**DIN rail power supply, 5 V, for control cabinets**

**Who needs it and why**
- Panel builders feed controllers, gateways and sensors at 5 V from the mains. They want a compact supply on the cabinet's rail, quickly fitted and wired from the front.

**Electrical**
- Mains 100 to 240 V, 50/60 Hz, with earth
- 5 V, 6 A continuous, adjustable from the front to 5.4 V or more for cable drop
- Two wires each for plus and minus
- A front light and a volt-free "DC OK" contact for 24 V, 0.5 A
- At most 10 W of heat at full load

**Fit**
- Rail IEC 60715 TH35, 7.5 or 15 deep: 34.7 to 35.3 mm wide, lips 1 or 1.5 mm thick. No rattle.
- Fitted by hand; removed only with a screwdriver, with at most 25 N on the release
- At most 45 mm wide, 110 mm high and 115 mm deep, projections included; under 350 g
- Screw terminals to IEC 60999 for wires up to 2.5 mm², for a 0.6 x 3.5 mm blade

**Loads**
- 100 N forward pull at the middle of the front
- 0.5 N m on a terminal screw, and 50 N of screwdriver push

**Environment and safety**
- Full load in a 50 °C cabinet, no routine maintenance
- A 12 mm test finger reaches nothing live
- Mains to output: 3 kV test, at least 5 mm creepage

**Business**
- 200,000 a year
- Works cost at most 7.50 euros

**Our shop**
- An electronics maker with board assembly, coil winding, a toolroom and final assembly. Regional suppliers cast, machine, press, extrude, mould, forge, print and plate; component distributors deliver weekly.

# The design

**Ten watts of heat, and no fan**

The heat limit settles the principle. A linear regulator that still has 7 V to work with at 100 V mains gets 16.8 V at 240 V, and at 6 A it burns (16.8 - 5) x 6 = 71 W. So the supply switches. A forward converter needs a transformer and a full-size storage choke. A flyback stores its energy in the transformer itself and leaves only a small ripple choke, so the cost aim picks the flyback.

At an estimated 78% efficiency, 30 W out costs 8.5 W of heat. No maintenance means no fan, so air must rise through the case: slots at the foot, upright fins, slots at the top. Fourteen slots 2.7 mm wide leave about 8 cm² open at each end, clear of the main board.

Blocked vents would be a fire risk. With both ends covered, the heat can leave only through the front and the sides, 216 cm². At an estimated 5 W/m²K that takes 8.5 / (0.0216 x 5) = 79 K, so in a 50 °C cabinet the air inside would reach 129 °C, against about 70 °C with the vents open. A thermal link in the mains line therefore opens for good at 110 °C. It stands on end on the main board, in the warm air that rises from the MOSFET.

**Nine wires on a narrow front**

There are three mains wires, four for the output and two for the status contact. I space the mains poles at 7.5 mm and the others at 5 mm, which makes housings 21 and 31 mm long. Side by side they take 52 mm, over the 45 mm limit. So mains goes to the lower end and the output to the upper, which also keeps the two sides apart.

The power parts need about 62 cm² of board. A board parallel to the front gets at most 41 x 106 mm = 43 cm² inside the largest case allowed, so it would take two decks. One main board standing along the side wall, 74.2 x 84.2 mm, does it in one, with 30 mm for tall parts. Two small front boards carry the terminals and join it through right-angle headers. The case comes out at 40 x 90 x 100 mm.

**The barrier between mains and output**

I work to 6 mm of creepage, not 5. The transformer uses a standard ETD29 core with 56 primary turns, 4 secondary and 8 for the controller's supply. Trimmed to 6 V at 6 A, the input is 36 / 0.78 = 46 W, and at 100 V mains the primary peaks near 1.5 A. With 630 µH and a 71 mm² leg, that is 630 µH x 1.5 A / (56 x 71 mm²) = 0.24 T. An 8 mm leg instead of 9.5 would see 0.34 T, too near saturation when hot.

The secondary is triple-insulated wire, so the windings can use the bobbin's width without creepage margins. Polyester tape covers each winding. The core counts as mains side, and the output choke lies close to it. The tape that binds the core is therefore 18 mm wide on a 9.6 mm core: it stands out 4.2 mm past each face and makes the path to the choke 6.4 mm.

The rectifier's tab is live with the output, so on a shared heat sink only the MOSFET's own package would stand between mains and output. I use two sinks, 25 and 44 mm long, 7 mm apart, sawn from one extrusion so that one die serves both. The rectifier loses 2.8 W; at an estimated 14 K/W its sink runs 39 K above the air inside.

**Holding a rail that varies**

The body has a fixed hook for the rail's upper lip and a sliding latch for the lower. A spring arm moulded into the body would save two pieces, but it would stay bent for years in a warm cabinet and relax. So the latch is a separate slide, moulded in acetal, with a coiled steel spring: 9 N at rest, 18 N at the end of its 3 mm stroke.

Depending on the rail, the latch's nose clears its edge after 1.6 to 2.5 mm of that stroke, so release takes 14 to 17 N before friction. A steep wedge on the nose bears on the lip's edge and takes up the play. Under a hard pull the lip slides back to a nearly flat land, 0.15 mm of rise in 0.8. Half of 100 N pushes the latch open there with 50 x 0.15 / 0.8 = 9.4 N, and the spring then gives at least 11.4 N.

**A case without screws**

A sheet-metal case would cool better but needs an earth bond and an insulating liner. At this volume and cost I mould the case in flame-retardant PC-ABS with 2 mm walls. Two half shells would split the latch's slot down its middle, and any mismatch would enter a running gap of 0.13 mm. So the body is one deep box, its core drawn forward, with four slides for the vents, side openings, rail hook and latch slot. The cap snaps on with four hooks. At 100 N each carries 25 N on about 3.6 x 0.5 mm, or 14 MPa.

**Nine identical clamps**

The year's need is 1.8 million poles, enough to spread the cost of our own dies and to use one clamp in both housings. A folded steel cage rises on an M2.5 screw and squeezes the wire against a brass contact. It opens 2.5 mm. The cage is stamped, folded, tapped and case hardened; the contact is stamped; the screw is cold headed, rolled and hardened. The housings are moulded in green PA6 V0, cored out between the wide-set mains poles to keep the walls even.

A screwdriver's push reaches the contact about 4 mm in front of its leg and bends it. At 50 N a leg 1.2 mm thick would see about 380 MPa, roughly where half-hard brass yields. So the contact is stamped from 1.5 mm strip, 2.2 mm wide at the leg: 50 x 3.95 / (2.2 x 1.5² / 6) = 239 MPa, and the direct push adds 15. The tail at the board is only 1.2 mm wide. Alone it would see 50 x 3.95 / (1.2 x 1.5² / 6) = 439 MPa, past yield, and I haven't worked out how much of the bending the housing takes.

**Other pieces**

Both bobbins are moulded in glass-filled PBT, which stands soldering, and have pressed-in brass pins. Ferrite cores are pressed and sintered, and the faces that set a gap or close one are ground. Windings and the tapes over them are wound on a spindle. The boards are FR4. The label is die-cut polyester film. Semiconductors, headers, capacitors, fuse, thermal link, relay, lamp, trimmer, tab screws and washers are bought. The capacitors, fuse, relay and controller are not drawn.

**Assembly**

1. Wind the transformer and chokes, fit and glue their cores, and tape the transformer's.
2. Screw the semiconductors to their sinks.
3. Solder transformer, chokes and sinks into the main board.
4. Put a contact and screw into each cage, press them into the housings, and solder these to the front boards after the headers.
5. Join the front boards to the main board. Solder in the thermal link last, by hand, with its leads clamped in cold pliers so that the heat can't open it. Test, and set the voltage.
6. Slide the latch into the body from below and feed its spring in from the back.
7. Slide the boards in from the front, snap on the cap, apply the label, burn in and test the insulation.

**Check against the brief**

- Size: met. 40 mm wide, 97 mm high with the latch drawn, 100.7 mm deep.
- Mass: estimated at 285 g; to be weighed.
- Rail fit without rattle: the wedges take up both lip thicknesses and the whole width range, but the widest rail with the thick lip just fills the recess. The recess's lower edge must be cut back by the moulding tolerance; then to be tested.
- Fitting by hand, removal by screwdriver: the spring's 18 N at full stroke leaves 7 N for friction; to be tested.
- 100 N pull: holds by calculation, with about a fifth in hand at the latch; to be tested.
- Terminals: two each for plus and minus. The opening suits 2.5 mm² and the screw slot suits the blade. 0.5 N m is to be tested.
- 50 N screwdriver push: holds by calculation at the contact's leg, with a third in hand, but isn't shown at its tail. The tail must be widened, or the housing's grip proved by calculation, before the test.
- Mains range and output: designed for 100 to 240 V, 5 V at 6 A and trimming to 6 V, which must come down to 5.8 V for the heat; to be tested.
- Light and status contact: the light and the contact's two terminals are in place. A relay rated 1 A at 30 V is planned but not drawn; their switching is to be tested.
- Heat: 8.5 W estimated at 5 V; to be tested. At 6 V and 6 A it would be 36 / 0.78 - 36 = 10.2 W, over the limit, so the trimming range must end at 5.8 V.
- 50 °C cabinet: I estimate the rectifier's junction near 115 °C; to be tested. If the vents are blocked, the thermal link is there to cut the mains. Before release it must be tested with the vents covered, and it must stay closed at full load with them open.
- Mains to output: laid out for 6 mm; the 3 kV test is still to do. Within the mains side I keep 2.5 mm, except at the controller, whose own pins stand 1.9 mm apart, and at the MOSFET, whose leads leave the package less than 2 mm apart.
- Test finger: met; vents are 2.7 mm wide, screw holes 4.2 mm and wire ports 3.8 x 4.4 mm.
- Maintenance: none planned, but the life of the electrolytic capacitors in air at about 70 °C has yet to be calculated when they are chosen. The fuse and the thermal link are inside the closed case, so a failed unit is exchanged whole.
- Volume: met in principle; every made piece uses a series process.
- Cost: not costed. The flyback, the snapped case, the shared extrusion and the common clamp serve it. So does the plain Schottky rectifier, at the price of 2.8 W.

design.py (build123d, millimetres) builds the pieces and their assembly, and ends with product, the parts list, where each made piece names the folder of its shop programs. Its other words: bodies: what moves as one, the first standing still; joins: how the copies of a body hold; joints: a tree, each at 0 in the pose drawn; holds_by: the pair that keeps a setting, or hand, or load; stops: copies that meet at the end of a range; couples: gears, screws, belts and cables; springs: their two ends; order: each copy with the way it comes from, and how far; show: about six seconds of the product at work; stands: false if it is held, hung or bolted down; mounted: what a wall, door or bench holds; in_place: wound, tied or threaded where it sits; limbs: a latch, tab or flap that bends as part of its piece; yearly: how many are made in a year; spec: the ratings, loads, sizes and flows of such a product; tools: tool points with their payload. Part 1 of 2:

FILE: design.py
"""DIN rail flyback power supply: 100 to 240 V in, 5 V 6 A out."""
from math import atan2, cos, radians, sin, sqrt, tan

from build123d import *


# Case. Body, cap, label and latch are drawn lying on their backs: Y up the front from its middle, Z toward the user.
WIDTH, HEIGHT, BODY_DEPTH, CAP_DEPTH, CORNER = 40, 90, 80, 20, 1.2
WALL, DRAFT, PLAY, RIB, LAND = 2, 0.55, 0.2, 1.5, 0.6
GROOVES, GROOVE_FIRST, GROOVE_PITCH, GROOVE_W, GROOVE_DEEP = 14, 11.5, 4.2, 2.7, 0.9
GROOVE_SHORT, GROOVE_ARC, GROOVE_APEX = 11.7, 150, 20  # the grooves end on an arc, its apex before the shortest
VENT_L, SPINE_XS, SPINE_SUNK = 32, (-2.5, 6.5), 1.5
WINDOW_W, WINDOW_H, WINDOW_Y, WINDOW_BACK = 4, 3, 24.5, 5.5
REBATE_WALL, LIP_T, LIP_H, ARM_W, BARB = 1.1, 1, 2.5, 10, 0.7
CAP_WALL, HOOK_Z = REBATE_WALL + PLAY + LIP_T, -WINDOW_BACK - PLAY
CROWN, BEVEL_IN, BEVEL_BACK, BEVEL_R = 2.7, 1.3, 4.5, 1.8
CROWN_R = ((HEIGHT / 2) ** 2 + CROWN**2) / (2 * CROWN)
LABEL_W, LABEL_H, LABEL_R, LABEL_T = 31.4, 66.6, 3.5, 0.2
LED_AT, LED_D, LED_WINDOW = (-8, 20.3), 3, 2.5
TRIMMER_AT, TRIMMER_HOLE = (-9, 8.2), 4
SCREW_Y, SCREW_HOLE, PORT_W, PORT_H, PORT_THROAT, PORT_Z = 38.3, 4.2, 3.8, 4.4, 2.8, 5.8
OUT_POLES, OUT_PITCH, IN_POLES, IN_PITCH = 6, 5, 3, 7.5
LEDGE_YS, LEDGE_X, LEDGE_W = (-37, -17, 17, 37), 16, 2.6
SPINE_L, GUIDE_L, GUIDE_H, GUIDE_LEAD, FORK_LEAD = BODY_DEPTH - WALL - LIP_H - 1, 22, 2.8, 2.8, 1

# Foot for top-hat rail IEC 60715 TH35-7.5 and TH35-15: 34.7 to 35.3 wide, lips 1 and 1.5 thick
RAIL_Y, RECESS_W, RECESS_DEEP, RECESS_FLARE, SWELL_L, SWELL_H = 0.5, 35.6, 3.7, 0.5, 6, 0.4
RECESS_LOW, RECESS_TOP = RAIL_Y - RECESS_W / 2, RAIL_Y + RECESS_W / 2
HOOK_REACH, HOOK_TIP, HOOK_KNEE, HOOK_ROOT, HOOK_WEDGE = 2.2, 1.1, 1.8, 2.4, 0.3  # the hook thickens toward its root, where it wedges the lip
CHANNEL_W, CHANNEL_DEEP, CHANNEL_L = 19, 6.6, HEIGHT / 2 + RECESS_LOW + 0.5
CHANNEL_MOUTH, CHANNEL_LIP = 16.4, 3.4
# Latch; its lengths count from the foot of the case
LATCH_W, LATCH_T, LATCH_PLATE, LATCH_TAB, LATCH_R = 15.4, 6, 1.6, 4, 2
STROKE, FLANGE_W, FLANGE_T, RUNNER = 3, 18, 2.4, 1.5
NOSE_REACH, NOSE_HEEL, NOSE_TIP = 2.5, 0.9, 1.4
NOSE_FACE = [(0, 1.7), (0.8, 1.85), (1.65, 2.85)]  # back from the tip, and height: a land behind the lip, then a wedge on its edge
BARB_Y, BARB_L, LATCH_BARB, ARM_ROOT, SLIT = 9, 3, 1.1, 21, 1.2
POST_W, POST_H, POST_TOP = 2, 4.6, 8.5
SPRING_D, SPRING_WIRE, SPRING_L, SPRING_FREE, SPRING_Z, SPRING_COVER = 4, 0.6, 14.5, 17.5, 4.1, 1.5
RAMP_Y, NOSE_Y = HEIGHT / 2 + RECESS_LOW, HEIGHT / 2 + RECESS_LOW + NOSE_REACH  # the ramp starts below the widest rail's edge

# Boards; on the main board X runs back from the seam, Y up from the foot
PCB, PCB_PLAY, PCB_R, MAIN_X, MAIN_EDGE, FRONT_W, FRONT_EDGE = 1.6, 0.3, 0.5, -14.4, 2.9, 35, 2.5
MAIN_L = BODY_DEPTH - RECESS_DEEP - WALL - 0.1
INPUT_TOP, OUTPUT_LOW, NOTCH, HOOK_RELIEF, LEAD_L = -7.5, 1.5, 6, 1.2, 3.2
PIN_D, PIN_HOLE, PIN_POINT, TAIL_HOLE = 1, 1.2, 0.2, 2.2
LEAD_PITCH, HEADER_PIN, HEADER_HOLE, HEADER_BACK = 2.54, 0.64, 1, 4  # right-angle pin headers
MAINS_PINS = [15.5 + 2 * k * LEAD_PITCH for k in range(3)]  # earth, neutral, line
DC_PINS = [75 - k * LEAD_PITCH for k in range(7)]  # three plus, three minus, control

# Rising-clamp terminals, IEC 60999, for 2.5 mm2 and an ISO 2380 blade 0.6 x 3.5; heights count from the board, and the wire comes from +Y
BLOCK_H, BLOCK_FRONT, BLOCK_BACK, BLOCK_END, BLOCK_MOUTH, BLOCK_ROOF, BLOCK_BEVEL = 13.9, 4.2, 5.7, 3, 3.6, 1, 1.2
ENTRY_Z, FUNNEL_L, FUNNEL_ANGLE, POCKET_PLAY = PORT_Z - PCB, 0.6, 35, 0.35
CAGE_W, CAGE_L, CAGE_T, CAGE_R, OPENING, SKIRT_L = 4, 4.4, 0.7, 0.35, 2.5, 2.7
CONTACT_T, CONTACT_W, CONTACT_R, TAIL_W, TAIL_L = 1.5, 2.2, 1, 1.2, 3.2
WING_W, WING_H, WING_BARB = 3.6, 3, 0.15
SCREW_D, SCREW_PITCH, SCREW_L, HEAD_D, HEAD_H, HEAD_EDGE, SLOT_W, SLOT_DEEP = 2.5, 0.45, 4.4, 4.2, 1.4, 0.05, 0.7, 0.7  # thread and length
CAGE_BORE, CAGE_FLOOR, CONTACT_Z, CONTACT_TIP = CAGE_W - 2 * CAGE_T, ENTRY_Z - OPENING / 2, ENTRY_Z + OPENING / 2, CAGE_L / 2 + CAGE_R + CAGE_T
CONTACT_TOP, TAIL_Y = CONTACT_Z + CONTACT_T, -CAGE_L / 2 - CONTACT_R - CONTACT_T / 2
GRIP, PIN_GRIP = 0.08, 0.01  # interference of the contacts between their barbs, and of the bobbins' pins under their knurl

# Flyback transformer on IEC 63093 ETD29 cores
TRANSFORMER_AT, AXIS_Z = (35, 56), 13
CORE_W, CORE_H, CORE_T, CORE_LEG, CORE_WINDOW, CORE_WINDOW_H, AIR_GAP = 29.8, 15.8, 9.6, 9.5, 22.7, 11, 0.5
BOBBIN_BORE, BOBBIN_TUBE, BOBBIN_FLANGE, BOBBIN_L, CHEEK, SKIRT_W, BORE_FLARE = 10, 12, 21.6, 21, 1.1, 19, 0.01
BAR_L, BAR_W, BAR_Z, BAR_TOP, FOOT = 25, 4, 2.8, AXIS_Z - CORE_T / 2, 1.5
BOBBIN_PITCH, PIN_ROWS, PIN_DEEP, COIL_W, BIAS_W, TAPE_T, CORE_TAPE_W = 6, 25, 3, 17.6, 8, 0.2, 18
BOBBIN_PINS = [k * BOBBIN_PITCH / 2 for k in (-3, -1, 1, 3)]
WINDINGS = {  # from the tube outward: build, width, lead diameter, pin row, pins
    "primary": (1.1, COIL_W, 0.5, -1, BOBBIN_PINS[2:]),
    "secondary": (1.8, COIL_W, 0.5, 1, BOBBIN_PINS),
    "bias": (0.4, BIAS_W, 0.3, -1, BOBBIN_PINS[:2]),  # outermost, so that it follows the output and not the leakage spike
}

# Common-mode choke on UU16 cores, and output choke on a rod
CHOKE_AT, CHOKE_BUILD, CHOKE_WIRE, CHOKE_PINS, CHOKE_ROWS = (17, 22.5), 4.2, 0.6, 10, 14.6
U_W, U_H, U_T, U_LEG = 16, 10.5, 6, 4.5
SPOOL_L, SPOOL_WALL, SPOOL_R, SPOOL_RIM = 11.6, 1, 1.2, 5
SPOOL_W, SPOOL_H, SECTION_W = U_T + 2 * (PLAY + SPOOL_WALL), U_LEG + 2 * (PLAY + SPOOL_WALL), (SPOOL_L - 3 * CHEEK) / 2
CHOKE_Z = BAR_Z + SPOOL_RIM + SPOOL_H / 2
ROD_AT, ROD_D, ROD_BORE, ROD_L, ROD_COIL_L, ROD_WIRE, ROD_BUILD = (14.5, 78.3), 5, 5.3, 15, 13.5, 1.5, 1.7

# Heat sinks of the MOSFET and the rectifier: two lengths of one extrusion, with TO-220 packages on their faces, on paste
SINKS_AT, SINK_LS, TO220_TABS = ((59, 21), (60, 62.5)), (25, 44), (2.7, 1.3)
SINK_H, SINK_BASE, FINS, FIN_T, FIN_L = 26, 4.5, 5, 1.6, 7
SINK_PIN_D, SINK_PIN_DEEP, SINK_PIN_SPAN, SINK_PIN_GRIP, TAB_Z, TAB_SCREW, TAB_SCREW_L = 2, 5, 20, 0.05, 16.05, 3, 8
TO220_W, TO220_H, TO220_T, TO220_TOP, TO220_STEP, TO220_ROW, TO220_STAGGER, TO220_HOLE = 10, 15, 4.5, 3, 3.9, 2.8, 4, 1.3
TO220_LEAD, TAB_HOLE, WASHER_D, WASHER_T = 1, 3.2, 7, 0.5
LED_SPACER, TRIMMER_W, TRIMMER_H, SPINDLE_D, SPINDLE_TOP = 10.8, 9.5, 4.8, 5, 15
LINK_AT, LINK_D, LINK_L, LINK_Z, LINK_LEAD, LINK_PITCH, LINK_LOOP = (53.5, 29.5), 4, 11.5, 6, 1, 5.1, 3  # thermal link, above the MOSFET

UP = (Align.CENTER, Align.CENTER, Align.MIN)
CUT, ASIDE = Mode.SUBTRACT, Mode.PRIVATE


def between(x0, x1, y0, y1):
    """A rectangle by its edges."""
    return Pos((x0 + x1) / 2, (y0 + y1) / 2) * Face.make_rect(abs(x1 - x0), abs(y1 - y0))


def paired(x0, x1, y0, y1):
    """That rectangle and its twin on the other side."""
    return [between(s * x0, s * x1, y0, y1) for s in (1, -1)]


def downward(z):
    """A sketch plane at height z that faces down and keeps Y."""
    return Plane((0, 0, z), x_dir=(-1, 0, 0), z_dir=(0, 0, -1))


def drafted(outline, height, plane=Plane.XY):
    """The sketch, drawn out from the plane with a mould's draft."""
    return plane * extrude(outline.sketch, height, (0, 0, 1), taper=DRAFT, mode=ASIDE)


def row(count, pitch):
    return [(k - (count - 1) / 2) * pitch for k in range(count)]


# ---------------------------------------------------------------- case
FLOOR, RIM, FOOT_FACE = Plane.XY.offset(WALL), downward(BODY_DEPTH), Plane((0, -HEIGHT / 2, 0), x_dir=(-1, 0, 0), z_dir=(0, 1, 0))


def body_room():
    """The inside of the body, with the rebate for the cap's lip and hooks."""
    with BuildPart() as room:
        with BuildSketch(mode=ASIDE) as inside:
            RectangleRounded(WIDTH - 2 * WALL, HEIGHT - 2 * WALL, CORNER)
        add(drafted(inside, BODY_DEPTH - WALL, RIM))
        with BuildSketch(FLOOR):  # the back follows the rail recess
            add(between(-WIDTH, WIDTH, RECESS_LOW - WALL, RECESS_TOP + WALL))
        extrude(amount=RECESS_DEEP, taper=DRAFT, mode=CUT)
        with BuildSketch(FLOOR):  # and the latch channel
            add(between(-CHANNEL_W / 2 - WALL, CHANNEL_W / 2 + WALL, -HEIGHT, CHANNEL_L - HEIGHT / 2 + WALL))
        extrude(amount=CHANNEL_DEEP, taper=DRAFT, mode=CUT)
        with BuildSketch(mode=ASIDE) as rebate:
            RectangleRounded(WIDTH - 2 * REBATE_WALL, HEIGHT - 2 * REBATE_WALL, CORNER / 2)
        add(drafted(rebate, LIP_H + PLAY, RIM))
        with BuildSketch(mode=ASIDE) as ways, GridLocations(0, 2 * WINDOW_Y, 1, 2):
            Rectangle(WIDTH - 2 * REBATE_WALL, ARM_W + 1)
        add(drafted(ways, WINDOW_BACK + WINDOW_H + 1, RIM))
    return room.part


def end_ribs():
    """At each end three spines tie the vent bars together. The main board slides in along the first, and a ramp on the guide beside it closes the slot."""
    left, right, inner = MAIN_X - PCB_PLAY / 2, MAIN_X + PCB + PCB_PLAY / 2, HEIGHT / 2 - WALL - GUIDE_H
    with BuildPart() as ribs:
        with BuildSketch(FLOOR):
            add(between(REBATE_WALL - WIDTH / 2, left, inner - LAND, inner - LAND + RIB))
        extrude(amount=GUIDE_L, taper=DRAFT)
        chamfer(ribs.edges().group_by(Axis.Z)[-1].sort_by(Axis.X)[-1], GUIDE_LEAD)
        with BuildSketch(FLOOR):
            for x in (right, *[spine - LEDGE_W / 2 for spine in SPINE_XS]):
                add(between(x, x + LEDGE_W, inner, HEIGHT / 2 - LAND))
        extrude(amount=SPINE_L, taper=DRAFT)
        mirror(about=Plane.XZ)
    return ribs.part


def make_body():
    levels = [GROOVE_FIRST + k * GROOVE_PITCH for k in range(GROOVES)]
    lengths = [GROOVE_SHORT + GROOVE_ARC - sqrt(GROOVE_ARC**2 - (GROOVE_APEX + k * GROOVE_PITCH) ** 2) for k in range(GROOVES)]
    vents, tip = [(0, s * HEIGHT / 2, z) for s in (1, -1) for z in levels], RECESS_TOP - HOOK_REACH
    with BuildPart() as body:
        with BuildSketch():
            RectangleRounded(WIDTH, HEIGHT, CORNER)
        extrude(amount=BODY_DEPTH)
        fillet(body.faces().sort_by(Axis.Z)[0].edges(), CORNER / 2)
        add(body_room(), mode=CUT)
        with BuildSketch(FLOOR):  # ledges behind the front boards' right edges; the main board carries the left
            for y in LEDGE_YS:
                add(between(LEDGE_X - 1, WIDTH / 2 - REBATE_WALL, y - LEDGE_W / 2, y + LEDGE_W / 2))
        extrude(amount=BODY_DEPTH - WALL, taper=DRAFT)
        for s in (1, -1):
            with BuildSketch(Plane((s * WIDTH / 2, 0, 0), x_dir=(0, s, 0), z_dir=(s, 0, 0))):  # grooves in the sides
                for z, upper, lower in zip(levels, lengths, lengths[::-1]):
                    with Locations((HEIGHT / 2, z)):
                        SlotOverall(2 * upper, GROOVE_W)
                    with Locations((-HEIGHT / 2, z)):
                        SlotOverall(2 * lower, GROOVE_W)
            extrude(amount=-GROOVE_DEEP, mode=CUT)
        with Locations(vents):  # they run on over the ends as vents
            Box(WIDTH, 2 * GROOVE_DEEP, GROOVE_W, mode=CUT)
            Box(VENT_L, 3 * WALL, GROOVE_W, mode=CUT)
        add(end_ribs())
        with Locations(vents):
            Box(VENT_L, 2 * SPINE_SUNK, GROOVE_W, mode=CUT)
        with Locations([(0, s * WINDOW_Y, BODY_DEPTH - WINDOW_BACK - WINDOW_H / 2) for s in (1, -1)]):
            Box(WIDTH, WINDOW_W, WINDOW_H, mode=CUT)
        with BuildSketch(Plane.YZ):  # rail recess; its floor swells toward the hook
            Polygon((RECESS_LOW - RECESS_FLARE, 0), (tip, 0), (tip, RECESS_DEEP - SWELL_H), (RECESS_TOP - SWELL_L, RECESS_DEEP), (RECESS_LOW, RECESS_DEEP), align=None)
        extrude(amount=WIDTH, both=True, mode=CUT)
        with BuildSketch(mode=ASIDE) as slot:  # behind the fixed hook; the sizes hold in the middle, where the draft leaves it tightest
            Polygon((tip - PLAY, HOOK_TIP), (RECESS_TOP - HOOK_WEDGE, HOOK_KNEE), (RECESS_TOP, HOOK_ROOT), (RECESS_TOP, RECESS_DEEP - 0.1),
                    (tip - PLAY, RECESS_DEEP - SWELL_H + 0.1), align=None)
            offset(amount=WIDTH / 2 * tan(radians(DRAFT)), kind=Kind.INTERSECTION)
        half = drafted(slot, WIDTH / 2, Plane.YZ.offset(-WIDTH / 2))
        add([half, half.mirror(Plane.YZ)], mode=CUT)
        with BuildSketch(mode=ASIDE) as channel:  # T-slot for the latch
            add(between(-CHANNEL_W / 2, CHANNEL_W / 2, CHANNEL_LIP, CHANNEL_DEEP))
            add(between(-CHANNEL_MOUTH / 2, CHANNEL_MOUTH / 2, -1, CHANNEL_LIP))
        add(drafted(channel, CHANNEL_L, FOOT_FACE), mode=CUT)
        with BuildSketch(Pos(0, -HEIGHT / 2)):  # gaps in the lips for the latch's barbs
            add(between(-CHANNEL_W / 2, CHANNEL_W / 2, BARB_Y - STROKE, BARB_Y + BARB_L + 1))
        extrude(amount=CHANNEL_LIP + 1, taper=DRAFT, mode=CUT)
        with BuildSketch(mode=ASIDE) as post:  # the spring stands on it, and a screwdriver's tip pries against its foot
            add(between(-POST_W / 2, POST_W / 2, -HEIGHT / 2, POST_TOP - HEIGHT / 2))
        add(drafted(post, POST_H, downward(CHANNEL_DEEP)))
    return body.part


CROWN_AXIS = Axis((0, 0, CAP_DEPTH - CROWN_R), (1, 0, 0))


def crowned(under):
    """All that lies this far, or further, under the crown of the cap."""
    return Solid.make_cylinder(CROWN_R - under, 2 * WIDTH, Plane.YZ.shift_origin(CROWN_AXIS.position).offset(-WIDTH))


def label_field(margin):
    with BuildPart() as field:
        with BuildSketch():
            RectangleRounded(LABEL_W + 2 * margin, LABEL_H + 2 * margin, LABEL_R + margin)
        extrude(amount=CAP_DEPTH + 1)
        add(crowned(LABEL_T), mode=CUT)
    return field.part


def cap_room():
    with BuildPart() as room:
        with BuildSketch():
            RectangleRounded(WIDTH - 2 * CAP_WALL, HEIGHT - 2 * CAP_WALL, CORNER)
        extrude(amount=CAP_DEPTH, taper=DRAFT)
        add(crowned(WALL), mode=Mode.INTERSECT)
        fillet(room.faces().sort_by(Axis.Z)[-1].edges(), 0.9)
    return room.part


def port():
    """A wire's funnel through the cap's upper end."""
    with BuildPart() as funnel:
        for depth, size in ((0, (PORT_W, PORT_H)), (CAP_WALL + PLAY, (PORT_THROAT, PORT_THROAT))):
            with BuildSketch(Plane.XZ.offset(depth - HEIGHT / 2)), Locations((0, PORT_Z)):
                Rectangle(*size)
        loft(ruled=True)
    return funnel.part


def make_cap():
    lip_x, lip_y, tip = WIDTH / 2 - REBATE_WALL - PLAY, HEIGHT / 2 - REBATE_WALL - PLAY, WINDOW_BACK + WINDOW_H - PLAY
    spread, fork, funnel = BEVEL_IN * CAP_DEPTH / BEVEL_BACK, (PCB + PCB_PLAY) / 2, port()
    with BuildPart() as cap:
        with BuildSketch(Plane.XZ):  # the front with its side bevels, swung about the crown's axis
            edge = WIDTH / 2 - BEVEL_IN
            Polygon((-edge - 2 * spread, -CAP_DEPTH), (edge + 2 * spread, -CAP_DEPTH), (edge, CAP_DEPTH), (-edge, CAP_DEPTH), align=None)
        add(revolve(axis=CROWN_AXIS, revolution_arc=20, mode=ASIDE).rotate(CROWN_AXIS, -10))
        with BuildSketch(Plane.YZ):  # end bevels
            edge, level = HEIGHT / 2 - BEVEL_IN, CAP_DEPTH - CROWN
            Polygon((-edge - spread, level - CAP_DEPTH), (edge + spread, level - CAP_DEPTH), (edge - spread, level + CAP_DEPTH), (spread - edge, level + CAP_DEPTH), align=None)
        extrude(amount=WIDTH, both=True, mode=Mode.INTERSECT)
        fillet(cap.edges().filter_by(lambda e: min(abs(e.center().X), abs(e.center().Y)) > 1), BEVEL_R + 0.2)
        fillet(cap.faces().sort_by(Axis.Z)[-1].edges(), BEVEL_R)
        with BuildSketch():
            RectangleRounded(WIDTH, HEIGHT, CORNER)
        extrude(amount=CAP_DEPTH + 1, taper=DRAFT, mode=Mode.INTERSECT)
        add([cap_room(), label_field(PLAY)], mode=CUT)
        with BuildSketch(downward(0)):  # lip, parted at hooks and ledges
            RectangleRounded(2 * lip_x, 2 * lip_y, CORNER)
            RectangleRounded(WIDTH - 2 * CAP_WALL, HEIGHT - 2 * CAP_WALL, CORNER, mode=CUT)
            for low, high in (LEDGE_YS[:2], LEDGE_YS[2:]):
                add(between(-WIDTH, WIDTH, low - SLIT, high + SLIT), mode=CUT)
        extrude(amount=LIP_H)
        with BuildSketch(mode=ASIDE) as arms, GridLocations(2 * lip_x - LIP_T, 2 * WINDOW_Y, 2, 2):
            Rectangle(LIP_T, ARM_W)
        add(drafted(arms, tip, downward(0)))
        with BuildSketch(Plane.XZ.offset(WINDOW_Y), Plane.XZ.offset(-WINDOW_Y)):  # hooks
            Polygon((lip_x - PLAY, -tip), (lip_x + BARB, HOOK_Z - LAND), (lip_x + BARB, HOOK_Z), (lip_x - PLAY, HOOK_Z), align=None)
            mirror(about=Plane.YZ)
        extrude(amount=WINDOW_W / 2 - PLAY, both=True)
        with BuildSketch(mode=ASIDE) as ribs:  # they keep the front boards from coming forward
            for y in LEDGE_YS[1:3]:
                add(paired(LEDGE_X, WIDTH / 2 - WALL, y - RIB / 2, y + RIB / 2))
        add(drafted(ribs, CAP_DEPTH - WALL - PCB - PCB_PLAY, downward(CAP_DEPTH - WALL)))
        with BuildSketch(mode=ASIDE) as walls, Locations((0, INPUT_TOP + RIB / 2), (0, OUTPUT_LOW - RIB / 2)):  # they take the wires' push on the front boards
            Rectangle(WIDTH - 2 * WALL, RIB)
        add(drafted(walls, CAP_DEPTH - WALL + PLAY + LIP_H, downward(CAP_DEPTH - WALL + PLAY)))
        with BuildSketch(Plane.XZ), Locations((MAIN_X + PCB / 2, -LIP_H)):  # and fork over the main board's front edge
            Rectangle(2 * fork, 2 * (LIP_H + PLAY))
            Trapezoid(2 * (fork + FORK_LEAD), FORK_LEAD, 45, align=(Align.CENTER, Align.MIN))
        extrude(amount=LEDGE_YS[2], both=True, mode=CUT)
        for s, poles in ((1, row(OUT_POLES, OUT_PITCH)), (-1, row(IN_POLES, IN_PITCH))):
            with Locations([(x, s * SCREW_Y) for x in poles]):
                Hole(SCREW_HOLE / 2)
            with Locations([Pos(x, 0) * Rot(0, 0, 90 - 90 * s) for x in poles]):
                add(funnel, mode=CUT)
        with Locations(LED_AT):
            Hole(LED_D / 2 + PLAY)
        with Locations(TRIMMER_AT):
            Hole(TRIMMER_HOLE / 2)
    return cap.part


def make_label():
    with BuildPart() as label:
        add(label_field(0))
        add(crowned(0), mode=Mode.INTERSECT)
        with Locations(LED_AT):
            Hole(LED_WINDOW / 2)
        with Locations(TRIMMER_AT):
            Hole(TRIMMER_HOLE / 2)
    return label.part


def make_latch():
    """Its nose wedges behind the lower lip of a TH35 rail; its tab stands out below the case, hollow toward the front for a screwdriver."""
    half, inner, pocket, face = LATCH_W / 2, LATCH_W / 2 - RUNNER, SPRING_D / 2 + PLAY, downward(LATCH_T)
    seat = POST_TOP + SPRING_L
    with BuildPart() as latch:
        with BuildSketch(mode=ASIDE) as outline:
            add(between(-half, half, -LATCH_TAB, CHANNEL_L))
            fillet(outline.vertices().group_by(Axis.Y)[0], LATCH_R)
        add(drafted(outline, LATCH_T, face))
        with BuildSketch(Plane.YZ):  # nose: heel, ramp and holding face
            Polygon((RAMP_Y - RUNNER, 0), (RAMP_Y - LAND, -NOSE_HEEL), (RAMP_Y, -NOSE_HEEL), (NOSE_Y, NOSE_TIP),
                    *[(NOSE_Y - back, z) for back, z in NOSE_FACE], (RAMP_Y, NOSE_FACE[-1][1]), align=None)
        extrude(amount=inner, both=True)
        with BuildSketch(mode=ASIDE) as hollow:  # with the spring's pocket and a way in for the post
            add(between(-inner, inner, LATCH_PLATE - LATCH_TAB, CHANNEL_L - RUNNER))
            add(between(-pocket - RUNNER, pocket + RUNNER, POST_TOP, CHANNEL_L), mode=CUT)
            add(between(-pocket, pocket, POST_TOP, seat))
            add(between(-POST_W / 2 - PLAY, POST_W / 2 + PLAY, seat, NOSE_Y + 1))
        add(drafted(hollow, LATCH_T - LATCH_PLATE, face), mode=CUT)
        with BuildSketch(mode=ASIDE) as slits:  # they free the barbs' arms
            add(paired(inner - SLIT, inner, BARB_Y, ARM_ROOT))
            add(paired(inner - SLIT, half + 1, BARB_Y - SLIT, BARB_Y))
        add(drafted(slits, LATCH_T, face), mode=CUT)
        with BuildSketch():  # barbs
            Polygon((half - PLAY, BARB_Y), (half + LATCH_BARB, BARB_Y), (half + LATCH_BARB, BARB_Y + LAND), (half - PLAY, BARB_Y + BARB_L), align=None)
        mirror(extrude(amount=CHANNEL_LIP - 0.5), Plane.YZ)
        with BuildSketch(face):  # flanges under the lips of the T-slot
            add(paired(half - PLAY, FLANGE_W / 2, LAND, BARB_Y - SLIT - LAND))
            add(paired(half - PLAY, FLANGE_W / 2, ARM_ROOT, CHANNEL_L - LAND))
        extrude(amount=FLANGE_T)
        with BuildSketch():  # the spring is fed in here, foot first; both its ends stay covered through the stroke
            add(between(-(SPRING_D + PLAY) / 2, (SPRING_D + PLAY) / 2, POST_TOP + STROKE + SPRING_COVER, seat - SPRING_COVER))
        extrude(amount=LATCH_PLATE, mode=CUT)
    return latch.part


def make_latch_spring():
    with BuildPart() as spring:
        Cylinder(SPRING_D / 2, SPRING_L, align=UP)
        Hole(SPRING_D / 2 - SPRING_WIRE)
    return spring.part


# ---------------------------------------------------------------- terminals
def pole_room():
    """The pocket for one cage, contact and screw."""
    with BuildPart() as room:
        with BuildSketch():
            Rectangle(CAGE_W + POCKET_PLAY, CAGE_L + POCKET_PLAY)
        extrude(amount=CONTACT_TOP + SCREW_L, taper=DRAFT)
        with BuildSketch():
            add(between(-CONTACT_W / 2 - PLAY, CONTACT_W / 2 + PLAY, TAIL_Y - CONTACT_T / 2 - 0.1, CONTACT_TIP + PLAY))
        extrude(amount=CONTACT_TOP, taper=DRAFT)
        with Locations((0, TAIL_Y)):
            Box(WING_W - GRIP, CONTACT_T, WING_H, align=UP)
        with BuildSketch():
            Circle((HEAD_D + POCKET_PLAY) / 2)
        extrude(amount=BLOCK_H - BLOCK_ROOF, taper=DRAFT)
    return room.part


def wire_entry():
    """A funnel down to the size of the open cage."""
    with BuildPart() as entry:
        with BuildSketch(Plane((0, BLOCK_FRONT - FUNNEL_L, ENTRY_Z), x_dir=(-1, 0, 0), z_dir=(0, 1, 0))) as throat:
            Rectangle(CAGE_BORE - PLAY, OPENING)
        extrude(amount=FUNNEL_L, taper=-FUNNEL_ANGLE)
        extrude(throat.sketch, -FUNNEL_L)
    return entry.part


def terminal_block(poles, pitch):
    length = (poles - 1) * pitch + 2 * BLOCK_END
    with BuildPart() as block:
        with BuildSketch():
            add(between(-length / 2, length / 2, -BLOCK_BACK, BLOCK_FRONT))
        extrude(amount=BLOCK_H, taper=DRAFT)
        with BuildSketch(Plane.YZ), Locations((BLOCK_FRONT, BLOCK_H)):  # this bevel leads the cap on
            RegularPolygon(BLOCK_BEVEL, 4)
        extrude(amount=length, both=True, mode=CUT)
        room = pole_room() + wire_entry()
        with GridLocations(pitch, 0, poles, 1):
            add(room, mode=CUT)
            Hole(BLOCK_MOUTH / 2)
        if pitch > 2 * BLOCK_END:  # cored out between wide-set poles
            with BuildSketch(), GridLocations(pitch, 0, poles - 1, 1):
                Rectangle(pitch - 2 * BLOCK_END, CAGE_L + 1)
            extrude(amount=CONTACT_TOP + SCREW_L, taper=DRAFT, mode=CUT)
    return block.part


def make_output_block():
    return terminal_block(OUT_POLES, OUT_PITCH)


def make_input_block():
    return terminal_block(IN_POLES, IN_PITCH)


CAGE_SIDE, CAGE_FLAT = (CAGE_W - CAGE_T) / 2, CAGE_BORE / 2 - CAGE_R
CAGE_PATH = [(-CAGE_FLAT, CONTACT_TOP + CAGE_T / 2), (CAGE_SIDE, CONTACT_TOP + CAGE_T / 2), (CAGE_SIDE, CAGE_FLOOR - CAGE_T / 2),  # the middle of the strip
             (-CAGE_SIDE, CAGE_FLOOR - CAGE_T / 2), (-CAGE_SIDE, CONTACT_TOP + 1.5 * CAGE_T), (CAGE_W / 2, CONTACT_TOP + 1.5 * CAGE_T)]
SKIRT_PATH = [(0, CAGE_FLOOR - CAGE_T / 2), (CONTACT_TIP - CAGE_T / 2, CAGE_FLOOR - CAGE_T / 2), (CONTACT_TIP - CAGE_T / 2, CAGE_FLOOR - SKIRT_L)]


def make_cage():
    """Folded from strip, its ends lapped to carry the thread; the skirt shuts the entry below it as it rises."""
    with BuildPart() as cage:
        for plane, path, half in ((Plane.XZ, [*CAGE_PATH[:3], SKIRT_PATH[0]], CAGE_L / 2), (Plane.XZ, [SKIRT_PATH[0], *CAGE_PATH[3:]], CAGE_L / 2), (Plane.YZ, SKIRT_PATH, CAGE_FLAT)):
            with BuildSketch(plane):
                with BuildLine():
                    FilletPolyline(*path, radius=CAGE_R + CAGE_T / 2)
                trace(line_width=CAGE_T)
            extrude(amount=half, both=True)
        with Locations((0, 0, CONTACT_Z)):
            Cylinder(SCREW_D / 2, SCREW_L, align=UP, mode=CUT)
    return cage.part


WING_EDGE = [(WING_W / 2, 0), (WING_W / 2, WING_H / 3), (WING_W / 2 + WING_BARB, WING_H / 3), (WING_W / 2 - WING_BARB, WING_H)]  # barb and lead-in


def make_contact():
    back, front = TAIL_Y - CONTACT_T / 2, TAIL_Y + CONTACT_T / 2
    with BuildPart() as contact:
        with BuildSketch(Plane.YZ) as side:
            Polygon((back, 0), (front, 0), (front, CONTACT_Z), (CONTACT_TIP, CONTACT_Z), (CONTACT_TIP, CONTACT_TOP), (back, CONTACT_TOP), align=None)
            fillet(side.vertices().sort_by_distance((front, CONTACT_Z))[0], CONTACT_R)
            fillet(side.vertices().sort_by_distance((back, CONTACT_TOP))[0], CONTACT_R + CONTACT_T)
        extrude(amount=CONTACT_W / 2, both=True)
        with BuildSketch(Plane.XZ.offset(-TAIL_Y)):
            Polygon(*WING_EDGE, *[(-x, z) for x, z in WING_EDGE[::-1]], align=None)
        extrude(amount=CONTACT_T / 2, both=True)
        with Locations((0, TAIL_Y)):
            Box(TAIL_W, CONTACT_T, 2 * TAIL_L)
    return contact.part


def make_terminal_screw():
    with BuildPart() as screw:
        Cylinder(SCREW_D / 2, SCREW_L, align=UP)
        with Locations((0, 0, SCREW_L)):
            Cylinder(HEAD_D / 2, HEAD_H, align=UP)
        chamfer(screw.edges().sort_by(Axis.Z)[-1], HEAD_EDGE)
        with Locations((0, 0, SCREW_L + HEAD_H)):
            Box(HEAD_D + 1, SLOT_W, 2 * SLOT_DEEP, mode=CUT)
    return screw.part


# ---------------------------------------------------------------- magnetics
def make_core_half(height=CORE_H, gap=AIR_GAP):
    """Stands on its back; the centre leg is short by half the air gap."""
    back = CORE_H - CORE_WINDOW_H
    with BuildPart() as core:
        Box(CORE_W, CORE_T, height, align=UP)
        with Locations((0, 0, back)):
            Cylinder(CORE_WINDOW / 2, height, align=UP, mode=CUT)
            Cylinder(CORE_LEG / 2, height - back - gap / 2, align=UP)
    return core.part


COIL_PLANE = Plane((0, 0, AXIS_Z), x_dir=(-1, 0, 0), z_dir=(0, 1, 0))
BOBBIN_PIN_AT = [(x, s * PIN_ROWS / 2) for s in (-1, 1) for x in BOBBIN_PINS]


def make_bobbin():
    end, inside, lean = BOBBIN_L / 2, BOBBIN_L / 2 - CHEEK, (2 * AXIS_Z - BAR_TOP) * tan(radians(DRAFT))
    with BuildPart() as bobbin:
        with BuildSketch(Plane.YZ):  # drafted cheek
            Polygon((inside + lean, BAR_Z), (end + lean, BAR_Z), (end, BAR_TOP), (end - lean, 2 * AXIS_Z), (inside + lean, 2 * AXIS_Z), (inside, AXIS_Z), align=None)
        extrude(amount=BOBBIN_FLANGE, both=True)
        with BuildSketch(COIL_PLANE):
            Circle(BOBBIN_FLANGE / 2)
            Trapezoid(SKIRT_W, AXIS_Z, 90 - DRAFT, rotation=180, align=(Align.CENTER, Align.MIN))
        extrude(amount=BOBBIN_L, mode=Mode.INTERSECT)
        with BuildSketch(COIL_PLANE):
            Circle(BOBBIN_TUBE / 2)
        extrude(amount=end - CHEEK / 2)
        with BuildSketch(mode=ASIDE) as bar:  # it carries the pins, and the core lies on it
            add(between(-BAR_L / 2, BAR_L / 2, end, end + BAR_W))
        add(drafted(bar, BAR_TOP - BAR_Z, downward(BAR_TOP)))
        with Locations((0, end + BAR_W / 2, BAR_TOP)), GridLocations(BOBBIN_PITCH, 0, len(BOBBIN_PINS) - 1, 1):  # cored out between the pins
            Box(BOBBIN_PITCH / 2, BAR_W / 2, 2 * PIN_DEEP, mode=CUT)
        with Locations((0, end + BAR_W / 2)), GridLocations(BAR_L - FOOT - 1, 0, 2, 1):
            Box(FOOT, 2 * FOOT, BAR_Z, align=UP)
        with Locations(COIL_PLANE):
            Cone(BOBBIN_BORE / 2, BOBBIN_BORE / 2 + BORE_FLARE * BOBBIN_L, BOBBIN_L, align=UP, mode=CUT)
        mirror(about=Plane.XZ)
        with Locations(BOBBIN_PIN_AT):
            Cylinder((PIN_D - PIN_GRIP) / 2, BAR_Z + PIN_DEEP, align=UP, mode=CUT)
    return bobbin.part


def straight_pin(d, top, pointed=False):
    with BuildPart() as pin:
        with Locations((0, 0, -LEAD_L)):
            Cylinder(d / 2, LEAD_L + top, align=UP)
        if pointed:
            chamfer(pin.edges().filter_by(GeomType.CIRCLE), PIN_POINT)
    return pin.part


def make_bobbin_pin():
    return straight_pin(PIN_D, BAR_Z + PIN_DEEP, pointed=True)  # knurled in its seat


def bent_wire(d, radius, *points):
    with BuildPart() as wire:
        with BuildLine():
            FilletPolyline(*points, radius=radius)
        with BuildSketch(Plane(points[0], z_dir=Vector(points[1]) - Vector(points[0]))):
            Circle(d / 2)
        sweep()
    return wire.part


def winding_radii(name):
    """Each winding lies on the tape of the one before."""
    inner = BOBBIN_TUBE / 2
    for other, (build, *_) in WINDINGS.items():
        if other == name:
            return inner, inner + build
        inner += build + TAPE_T


def sleeve(inner, outer, length):
    with BuildPart() as ring:
        with BuildSketch(COIL_PLANE):
            Circle(outer)
            Circle(inner, mode=CUT)
        extrude(amount=length / 2, both=True)
    return ring.part


def winding(name):
    """The leads go down beside the cheek, under the bar, and twice round their pins."""
    (inner, outer), (_, width, d, side, pins) = winding_radii(name), WINDINGS[name]
    mean, lane, low = (inner + outer) / 2, side * (COIL_W / 2 + BOBBIN_L / 2 - CHEEK) / 2, BAR_Z / 2
    with BuildPart() as coil:
        add(sleeve(inner, outer, width))
        for pin in pins:
            angle = atan2(pin, AXIS_Z - low)
            x, z = mean * sin(angle), AXIS_Z - mean * cos(angle)
            add(bent_wire(d, d, (x, side * (width / 2 - 1), z), (x, lane, z), (pin, lane, low), (pin, side * PIN_ROWS / 2, low)))
            with Locations((pin, side * PIN_ROWS / 2, low)):
                Cylinder(PIN_D / 2 + d, 2 * d)
                Cylinder(PIN_D / 2, 2 * d, mode=CUT)
    return coil.part


def tape(name):
    outer = winding_radii(name)[1]
    return sleeve(outer, outer + TAPE_T, COIL_W)


def make_bias_winding():
    return winding("bias")


def make_primary_winding():
    return winding("primary")


def make_secondary_winding():
    return winding("secondary")


def make_bias_tape():
    return tape("bias")


def make_primary_tape():
    return tape("primary")


def make_secondary_tape():
    return tape("secondary")


def make_core_tape():
    """It binds the halves, and stands out as a barrier between the core and the output's parts."""
    with BuildPart() as wrap:
        with BuildSketch(Plane.XY.offset(AXIS_Z)):
            RectangleRounded(CORE_W + 2 * TAPE_T, 2 * (CORE_H + TAPE_T), TAPE_T)
            Rectangle(CORE_W, 2 * CORE_H, mode=CUT)
        extrude(amount=CORE_TAPE_W / 2, both=True)
    return wrap.part


CHOKE_PLANE = Plane((0, 0, CHOKE_Z), x_dir=(-1, 0, 0), z_dir=(0, 1, 0))
CHOKE_PIN_AT = [(x, s * CHOKE_ROWS / 2) for s in (1, -1) for x in row(2, CHOKE_PINS)]
ROD_Z = ROD_BORE / 2 + ROD_BUILD + 0.5
ROD_LEAD_AT = [Vector(s * (ROD_COIL_L - ROD_BUILD) / 2, s * (ROD_BORE + ROD_BUILD) / 2) for s in (1, -1)]


def make_choke_core(height=U_H):
    """One U of the common-mode choke; it stands on its back, about the leg that goes into the bobbin."""
    with BuildPart() as core:
        with BuildSketch(Plane.XZ):
            add(between(-U_LEG / 2, U_W - U_LEG / 2, 0, height))
            add(between(U_LEG / 2, U_W - 1.5 * U_LEG, U_LEG, height), mode=CUT)
        extrude(amount=U_T / 2, both=True)
    return core.part


def choke_bore(length):
    with BuildPart() as bore:
        with BuildSketch(CHOKE_PLANE):
            Rectangle(U_T + 2 * PLAY, U_LEG + 2 * PLAY)
        extrude(amount=length, taper=-DRAFT)
    return bore.part


def make_choke_bobbin():
    """Two sections, for line and neutral, with a pin bar at each end."""
    end, rim = SPOOL_L / 2 + BAR_W, SPOOL_H + 2 * SPOOL_RIM
    with BuildPart() as bobbin:
        with BuildSketch(Plane.YZ), Locations((0, CHOKE_Z)), GridLocations(SECTION_W + CHEEK, 0, 3, 1):
            Rectangle(CHEEK, rim)
        extrude(amount=SPOOL_W / 2 + SPOOL_RIM, taper=DRAFT)
        with BuildSketch(Plane.YZ):
            add(paired((SPOOL_L - CHEEK) / 2, end, BAR_Z, BAR_Z + PIN_DEEP + SPOOL_WALL))
            add(paired(end - SPOOL_WALL, end, 0, BAR_Z))
        extrude(amount=(CHOKE_PINS + BAR_W) / 2, taper=DRAFT)
        mirror(about=Plane.YZ)
        with BuildSketch(CHOKE_PLANE):
            RectangleRounded(SPOOL_W, SPOOL_H, SPOOL_R)
        extrude(amount=(SPOOL_L - CHEEK) / 2, both=True)
        bore = choke_bore(end)
        add([bore, bore.mirror(Plane.XZ)], mode=CUT)
        with Locations(CHOKE_PIN_AT):
            Cylinder((PIN_D - PIN_GRIP) / 2, BAR_Z + PIN_DEEP, align=UP, mode=CUT)
    return bobbin.part


def make_choke_winding():
    """Both lie on one leg and are of one hand: the line current goes round it one way and comes back the other, so its fluxes cancel."""
    middle, low = (SECTION_W + CHEEK) / 2, BAR_Z / 2
    with BuildPart() as coil:
        with BuildSketch(CHOKE_PLANE.offset(middle)):
            RectangleRounded(SPOOL_W + 2 * CHOKE_BUILD, SPOOL_H + 2 * CHOKE_BUILD, SPOOL_R + CHOKE_BUILD)
            RectangleRounded(SPOOL_W, SPOOL_H, SPOOL_R, mode=CUT)
        extrude(amount=SECTION_W / 2, both=True)
        for x in row(2, CHOKE_PINS):
            add(bent_wire(CHOKE_WIRE, CHOKE_WIRE, (x, middle, BAR_Z + SPOOL_RIM / 2), (x, middle, low), (x, (CHOKE_ROWS - PIN_D) / 2, low)))
    return coil.part


def make_choke_rod():
    with BuildPart() as rod:
        Cylinder(ROD_D / 2, ROD_L)
        chamfer(rod.edges().filter_by(GeomType.CIRCLE), 0.3)
    return rod.part


def make_output_coil():
    with BuildPart() as coil:
        with BuildSketch(Plane.YZ), Locations((0, ROD_Z)):
            Circle(ROD_BORE / 2 + ROD_BUILD)
            Circle(ROD_BORE / 2, mode=CUT)
        extrude(amount=ROD_COIL_L / 2, both=True)
        lead = straight_pin(ROD_WIRE, ROD_Z)
        with Locations(ROD_LEAD_AT):
            add(lead)
    return coil.part


# ---------------------------------------------------------------- heat sinks and bought parts
TAB_PLANE = Plane((0, 0, TAB_Z), x_dir=(0, -1, 0), z_dir=(-1, 0, 0))
SINK_PIN_AT = [Vector(SINK_BASE / 2, s * SINK_PIN_SPAN / 2) for s in (-1, 1)]
TO220_LEAD_AT = [Vector(-TO220_ROW - TO220_STAGGER * (k == 0), k * LEAD_PITCH) for k in (1, 0, -1)]
LED_LEAD_AT = [Vector(0, s * LEAD_PITCH / 2) for s in (1, -1)]
LINK_LEAD_AT = [Vector(0, 0), Vector(0, LINK_PITCH)]
TRIMMER_LEAD_AT = [Vector(0, -LEAD_PITCH), Vector(LEAD_PITCH, 0), Vector(0, LEAD_PITCH)]


def sink_section():
    with BuildSketch() as section:
        add(between(0, SINK_BASE, 0, SINK_H))
        with Locations((SINK_BASE + FIN_L / 2, SINK_H / 2)), GridLocations(0, (SINK_H - FIN_T) / (FINS - 1), 1, FINS):
            Rectangle(FIN_L, FIN_T)
        fillet(section.vertices(), 0.5)
    return section.sketch


def make_heat_sink(length=SINK_LS[0]):
    with BuildPart() as sink:
        with BuildSketch(Plane.XZ):
            add(sink_section())
        extrude(amount=length / 2, both=True)
        with Locations(TAB_PLANE):
            Hole(TAB_SCREW / 2)
        with Locations(SINK_PIN_AT):
            Cylinder((SINK_PIN_D - SINK_PIN_GRIP) / 2, SINK_PIN_DEEP, align=UP, mode=CUT)
    return sink.part


def make_rectifier_sink():
    return make_heat_sink(SINK_LS[1])


def make_sink_pin():
    return straight_pin(SINK_PIN_D, SINK_PIN_DEEP, pointed=True)  # knurled in its seat


def make_to220(tab):
    """The middle lead is set forward for creepage."""
    foot = TAB_Z + TO220_TOP - TO220_H
    with BuildPart() as package:
        for top, thick in ((TO220_TOP, tab), (-TO220_STEP, TO220_T)):
            with BuildSketch(TAB_PLANE):
                add(between(-TO220_W / 2, TO220_W / 2, TO220_TOP - TO220_H, top))
            extrude(amount=thick)
        with Locations(TAB_PLANE):
            Hole(TAB_HOLE / 2)
        lead, (left, middle, right) = straight_pin(TO220_LEAD, foot), TO220_LEAD_AT
        with Locations(left, right):
            add(lead)
        add(bent_wire(TO220_LEAD, TO220_LEAD, (left.X, 0, foot), (left.X, 0, foot / 2), (middle.X, 0, foot / 2), (middle.X, 0, -LEAD_L)))
    return package.part


def make_tab_screw():
    with BuildPart() as screw:
        Cylinder(2.8, 2.4, align=UP)
        fillet(screw.edges().sort_by(Axis.Z)[-1], 1.2)
        with Locations((0, 0, -TAB_SCREW_L)):
            Cylinder(TAB_SCREW / 2, TAB_SCREW_L, align=UP)
        with Locations((0, 0, 2.4)), PolarLocations(0, 2, angular_range=180):
            Box(3, 0.7, 3, mode=CUT)
    return screw.part


def make_wave_washer():
    with BuildPart() as washer:
        Cylinder(WASHER_D / 2, WASHER_T, align=UP)
        Hole(TAB_HOLE / 2)
    return washer.part


def make_thermal_link():
    """It stands on end, clear of the board; the upper lead loops over and comes down beside it."""
    top = LINK_Z + LINK_L
    with BuildPart() as link:
        with Locations((0, 0, LINK_Z)):
            Cylinder(LINK_D / 2, LINK_L, align=UP)
        add(straight_pin(LINK_LEAD, LINK_Z))
        add(bent_wire(LINK_LEAD, LINK_LEAD, (0, 0, top), (0, 0, top + LINK_LOOP), (0, LINK_PITCH, top + LINK_LOOP), (0, LINK_PITCH, -LEAD_L)))
    return link.part


def make_led():
    with BuildPart() as led:
        Cylinder(LED_D / 2, LED_SPACER + 6.8, align=UP)
        fillet(led.edges().sort_by(Axis.Z)[-1], LED_D / 2 - 0.1)
        Cylinder(LED_D / 2 + 0.5, LED_SPACER + 2.5, align=UP)
        lead = straight_pin(0.6, 0)
        with Locations(LED_LEAD_AT):
            add(lead)
    return led.part


def make_trimmer():
    with BuildPart() as trimmer:
        Box(TRIMMER_W, TRIMMER_W, TRIMMER_H, align=UP)
        with Locations((0, 0, TRIMMER_H)):
            Hole(SPINDLE_D / 2 + 0.03, TRIMMER_H - 1)
        lead = straight_pin(0.6, 0)
        with Locations(TRIMMER_LEAD_AT):
            add(lead)
    return trimmer.part


def make_trimmer_spindle():
    with BuildPart() as spindle:
        with Locations((0, 0, 1)):
            Cylinder(SPINDLE_D / 2, SPINDLE_TOP - 1, align=UP)
        with Locations((0, 0, SPINDLE_TOP)), PolarLocations(0, 2, angular_range=180):
            Box(3, 0.7, 3, mode=CUT)
    return spindle.part


# ---------------------------------------------------------------- boards
def make_header(pins):
    """Its moulded strip lies on the main board and against a front board, and so sets them square."""
    rise, half = LEAD_PITCH / 2, HEADER_PIN / 2
    with BuildPart() as header:
        with BuildSketch():
            add(between(0, LEAD_PITCH, min(pins) - rise, max(pins) + rise))
        extrude(amount=LEAD_PITCH)
        with BuildSketch(*[Plane.XZ.offset(-y) for y in pins]):
            add(between(-LEAD_L, HEADER_BACK, rise - half, rise + half))
            add(between(HEADER_BACK - half, HEADER_BACK + half, -LEAD_L, rise + half))
        extrude(amount=half, both=True)
    return header.part


def placed(at, points):
    return [Vector(at) + Vector(p) for p in points]


# Holes for the pieces that are soldered in: reference, then the drill and the places in the order of the pins
HEADER_X = MAIN_X + PCB + LEAD_PITCH / 2

MAIN_HOLES = {
    "J1": (HEADER_HOLE, [(HEADER_BACK, y) for y in MAINS_PINS]),
    "J2": (HEADER_HOLE, [(HEADER_BACK, y) for y in DC_PINS]),
    "T1": (PIN_HOLE, placed(TRANSFORMER_AT, BOBBIN_PIN_AT)),
    "L1": (PIN_HOLE, placed(CHOKE_AT, CHOKE_PIN_AT[:2])),
    "L2": (PIN_HOLE, placed(CHOKE_AT, CHOKE_PIN_AT[2:])),
    "L3": (ROD_WIRE + PLAY, placed(ROD_AT, ROD_LEAD_AT)),
    "Q1": (TO220_HOLE, placed(SINKS_AT[0], TO220_LEAD_AT)),
    "D4": (TO220_HOLE, placed(SINKS_AT[1], TO220_LEAD_AT)),
    "HS1": (SINK_PIN_D + PLAY, placed(SINKS_AT[0], SINK_PIN_AT)),
    "HS2": (SINK_PIN_D + PLAY, placed(SINKS_AT[1], SINK_PIN_AT)),
    "F2": (PIN_HOLE, placed(LINK_AT, LINK_LEAD_AT)),
}
INPUT_HOLES = {
    "J1": (TAIL_HOLE, [(x, -SCREW_Y - TAIL_Y) for x in row(IN_POLES, IN_PITCH)]),
    "J2": (HEADER_HOLE, [(HEADER_X, y - HEIGHT / 2) for y in MAINS_PINS]),
}
OUTPUT_HOLES = {
    "J1": (HEADER_HOLE, [(HEADER_X, y - HEIGHT / 2) for y in DC_PINS]),
    "J2": (TAIL_HOLE, [(x, SCREW_Y + TAIL_Y) for x in row(OUT_POLES, OUT_PITCH)]),
    "D1": (0.8, placed(LED_AT, LED_LEAD_AT)),
    "RV1": (0.8, placed(TRIMMER_AT, TRIMMER_LEAD_AT)),
}


def board(outline, holes):
    with BuildPart() as laminate:
        with BuildSketch() as shape:
            add(outline)
            fillet(shape.vertices(), PCB_R)
        extrude(amount=PCB)
        for drill, places in holes.values():
            with Locations(places):
                Hole(drill / 2)
    return laminate.part


def make_main_board():
    tail = HEIGHT / 2 + SCREW_Y + TAIL_Y  # a notch clears the first output contact
    return board(between(0, MAIN_L, MAIN_EDGE, HEIGHT - MAIN_EDGE) - between(-1, LEAD_L - 0.7, tail - NOTCH / 3, tail + NOTCH / 2), MAIN_HOLES)


def front_board(s, inner_edge, holes):
    """Notched at both sides, so that the cap's hooks can bend in."""
    notches = paired(FRONT_W / 2 - HOOK_RELIEF, WIDTH, s * WINDOW_Y - ARM_W / 2 - 1, s * WINDOW_Y + ARM_W / 2 + 1)
    return board(between(-FRONT_W / 2, FRONT_W / 2, inner_edge, s * (HEIGHT / 2 - FRONT_EDGE)) - notches, holes)


def make_input_board():
    return front_board(-1, INPUT_TOP, INPUT_HOLES)


def make_output_board():
    return front_board(1, OUTPUT_LOW, OUTPUT_HOLES)


# ---------------------------------------------------------------- places in the product
SEAM = Pos(0, 0, LATCH_TAB + HEIGHT / 2) * Rot(90, 0, 0)
BACK = SEAM * Pos(0, 0, -BODY_DEPTH)
ON_FRONT = SEAM * Pos(0, 0, PCB)
MAIN = Pos(MAIN_X, 0, LATCH_TAB) * Plane.YZ.location
ON_MAIN = MAIN * Pos(0, 0, PCB)
OUTPUT, INPUT = ON_FRONT * Pos(0, SCREW_Y), ON_FRONT * Pos(0, -SCREW_Y) * Rot(0, 0, 180)
POLES = [OUTPUT * Pos(x, 0) for x in row(OUT_POLES, OUT_PITCH)] + [INPUT * Pos(-x, 0) for x in row(IN_POLES, IN_PITCH)]
TRANSFORMER, CHOKE, ROD = (ON_MAIN * Pos(*at) for at in (TRANSFORMER_AT, CHOKE_AT, ROD_AT))
SINKS = [ON_MAIN * Pos(*at) for at in SINKS_AT]
SPRING_FOOT = Vector(0, BODY_DEPTH - SPRING_Z, LATCH_TAB + POST_TOP)

if __name__ == "__main__":
    cage, contact, screw = make_cage(), make_contact(), make_terminal_screw()
    core_half, bobbin_pin, choke_core, choke_winding = make_core_half(), make_bobbin_pin(), make_choke_core(), make_choke_winding()
    sink_pin, tab_screw = make_sink_pin(), make_tab_screw()
    assembly = Compound(children=[
        BACK * make_body(),  # Body-1
        SEAM * make_cap(),  # Cap-1
        SEAM * make_label(),  # Label-1
        BACK * Pos(0, -HEIGHT / 2, PLAY) * make_latch(),  # Latch-1
        Pos(SPRING_FOOT) * make_latch_spring(),  # Latch spring-1
        MAIN * make_main_board(),  # Main board-1
        SEAM * make_input_board(),  # Input board-1
        SEAM * make_output_board(),  # Output board-1
        ON_MAIN * make_header(MAINS_PINS),  # Mains header-1
        ON_MAIN * make_header(DC_PINS),  # Output header-1
        OUTPUT * make_output_block(),  # Output block-1
        INPUT * make_input_block(),  # Input block-1
        *[pole * cage for pole in POLES],  # Cage
        *[pole * contact for pole in POLES],  # Contact
        *[pole * Pos(0, 0, CONTACT_TOP) * Rot(0, 0, 45) * screw for pole in POLES],  # Terminal screw
        TRANSFORMER * make_bobbin(),  # Bobbin-1
        *[place * Pos(*at) * bobbin_pin for place, pins in ((TRANSFORMER, BOBBIN_PIN_AT), (CHOKE, CHOKE_PIN_AT)) for at in pins],  # Bobbin pin
        TRANSFORMER * make_primary_winding(),  # Primary winding-1
        TRANSFORMER * make_primary_tape(),  # Primary tape-1
        TRANSFORMER * make_secondary_winding(),  # Secondary winding-1
        TRANSFORMER * make_secondary_tape(),  # Secondary tape-1
        TRANSFORMER * make_bias_winding(),  # Bias winding-1
        TRANSFORMER * make_bias_tape(),  # Bias tape-1
        *[TRANSFORMER * Pos(0, s * CORE_H, AXIS_Z) * Rot(s * 90, 0, 0) * core_half for s in (1, -1)],  # Core half
        TRANSFORMER * make_core_tape(),  # Core tape-1
        CHOKE * make_choke_bobbin(),  # Choke bobbin-1
        *[CHOKE * Plane((0, s * U_H, CHOKE_Z - PLAY), x_dir=(0, 0, 1), z_dir=(0, -s, 0)).location * choke_core for s in (1, -1)],  # Choke core
        *[CHOKE * Rot(0, 0, turn) * choke_winding for turn in (0, 180)],  # Choke winding
        ROD * Pos(0, 0, ROD_Z) * Rot(0, 90, 0) * make_choke_rod(),  # Choke rod-1
        ROD * make_output_coil(),  # Output coil-1
        SINKS[0] * make_heat_sink(),  # Heat sink-1
        SINKS[1] * make_rectifier_sink(),  # Rectifier sink-1
        *[place * Pos(at) * sink_pin for place in SINKS for at in SINK_PIN_AT],  # Sink pin
        SINKS[0] * make_to220(TO220_TABS[0]),  # MOSFET-1
        SINKS[1] * make_to220(TO220_TABS[1]),  # Rectifier-1
        *[place * TAB_PLANE.offset(tab).location * make_wave_washer() for place, tab in zip(SINKS, TO220_TABS)],  # Wave washer
        *[place * TAB_PLANE.offset(tab + WASHER_T).location * tab_screw for place, tab in zip(SINKS, TO220_TABS)],  # Tab screw
        ON_MAIN * Pos(*LINK_AT) * make_thermal_link(),  # Thermal link-1
        ON_FRONT * Pos(*LED_AT) * make_led(),  # LED-1
        ON_FRONT * Pos(*TRIMMER_AT) * make_trimmer(),  # Trimmer-1
        ON_FRONT * Pos(*TRIMMER_AT) * make_trimmer_spindle(),  # Trimmer spindle-1
    ])


def made(name, material, finish, **more):
    return {name: {"folder": name.lower().replace(" ", "_"), "material": material, "finish": finish, **more}}
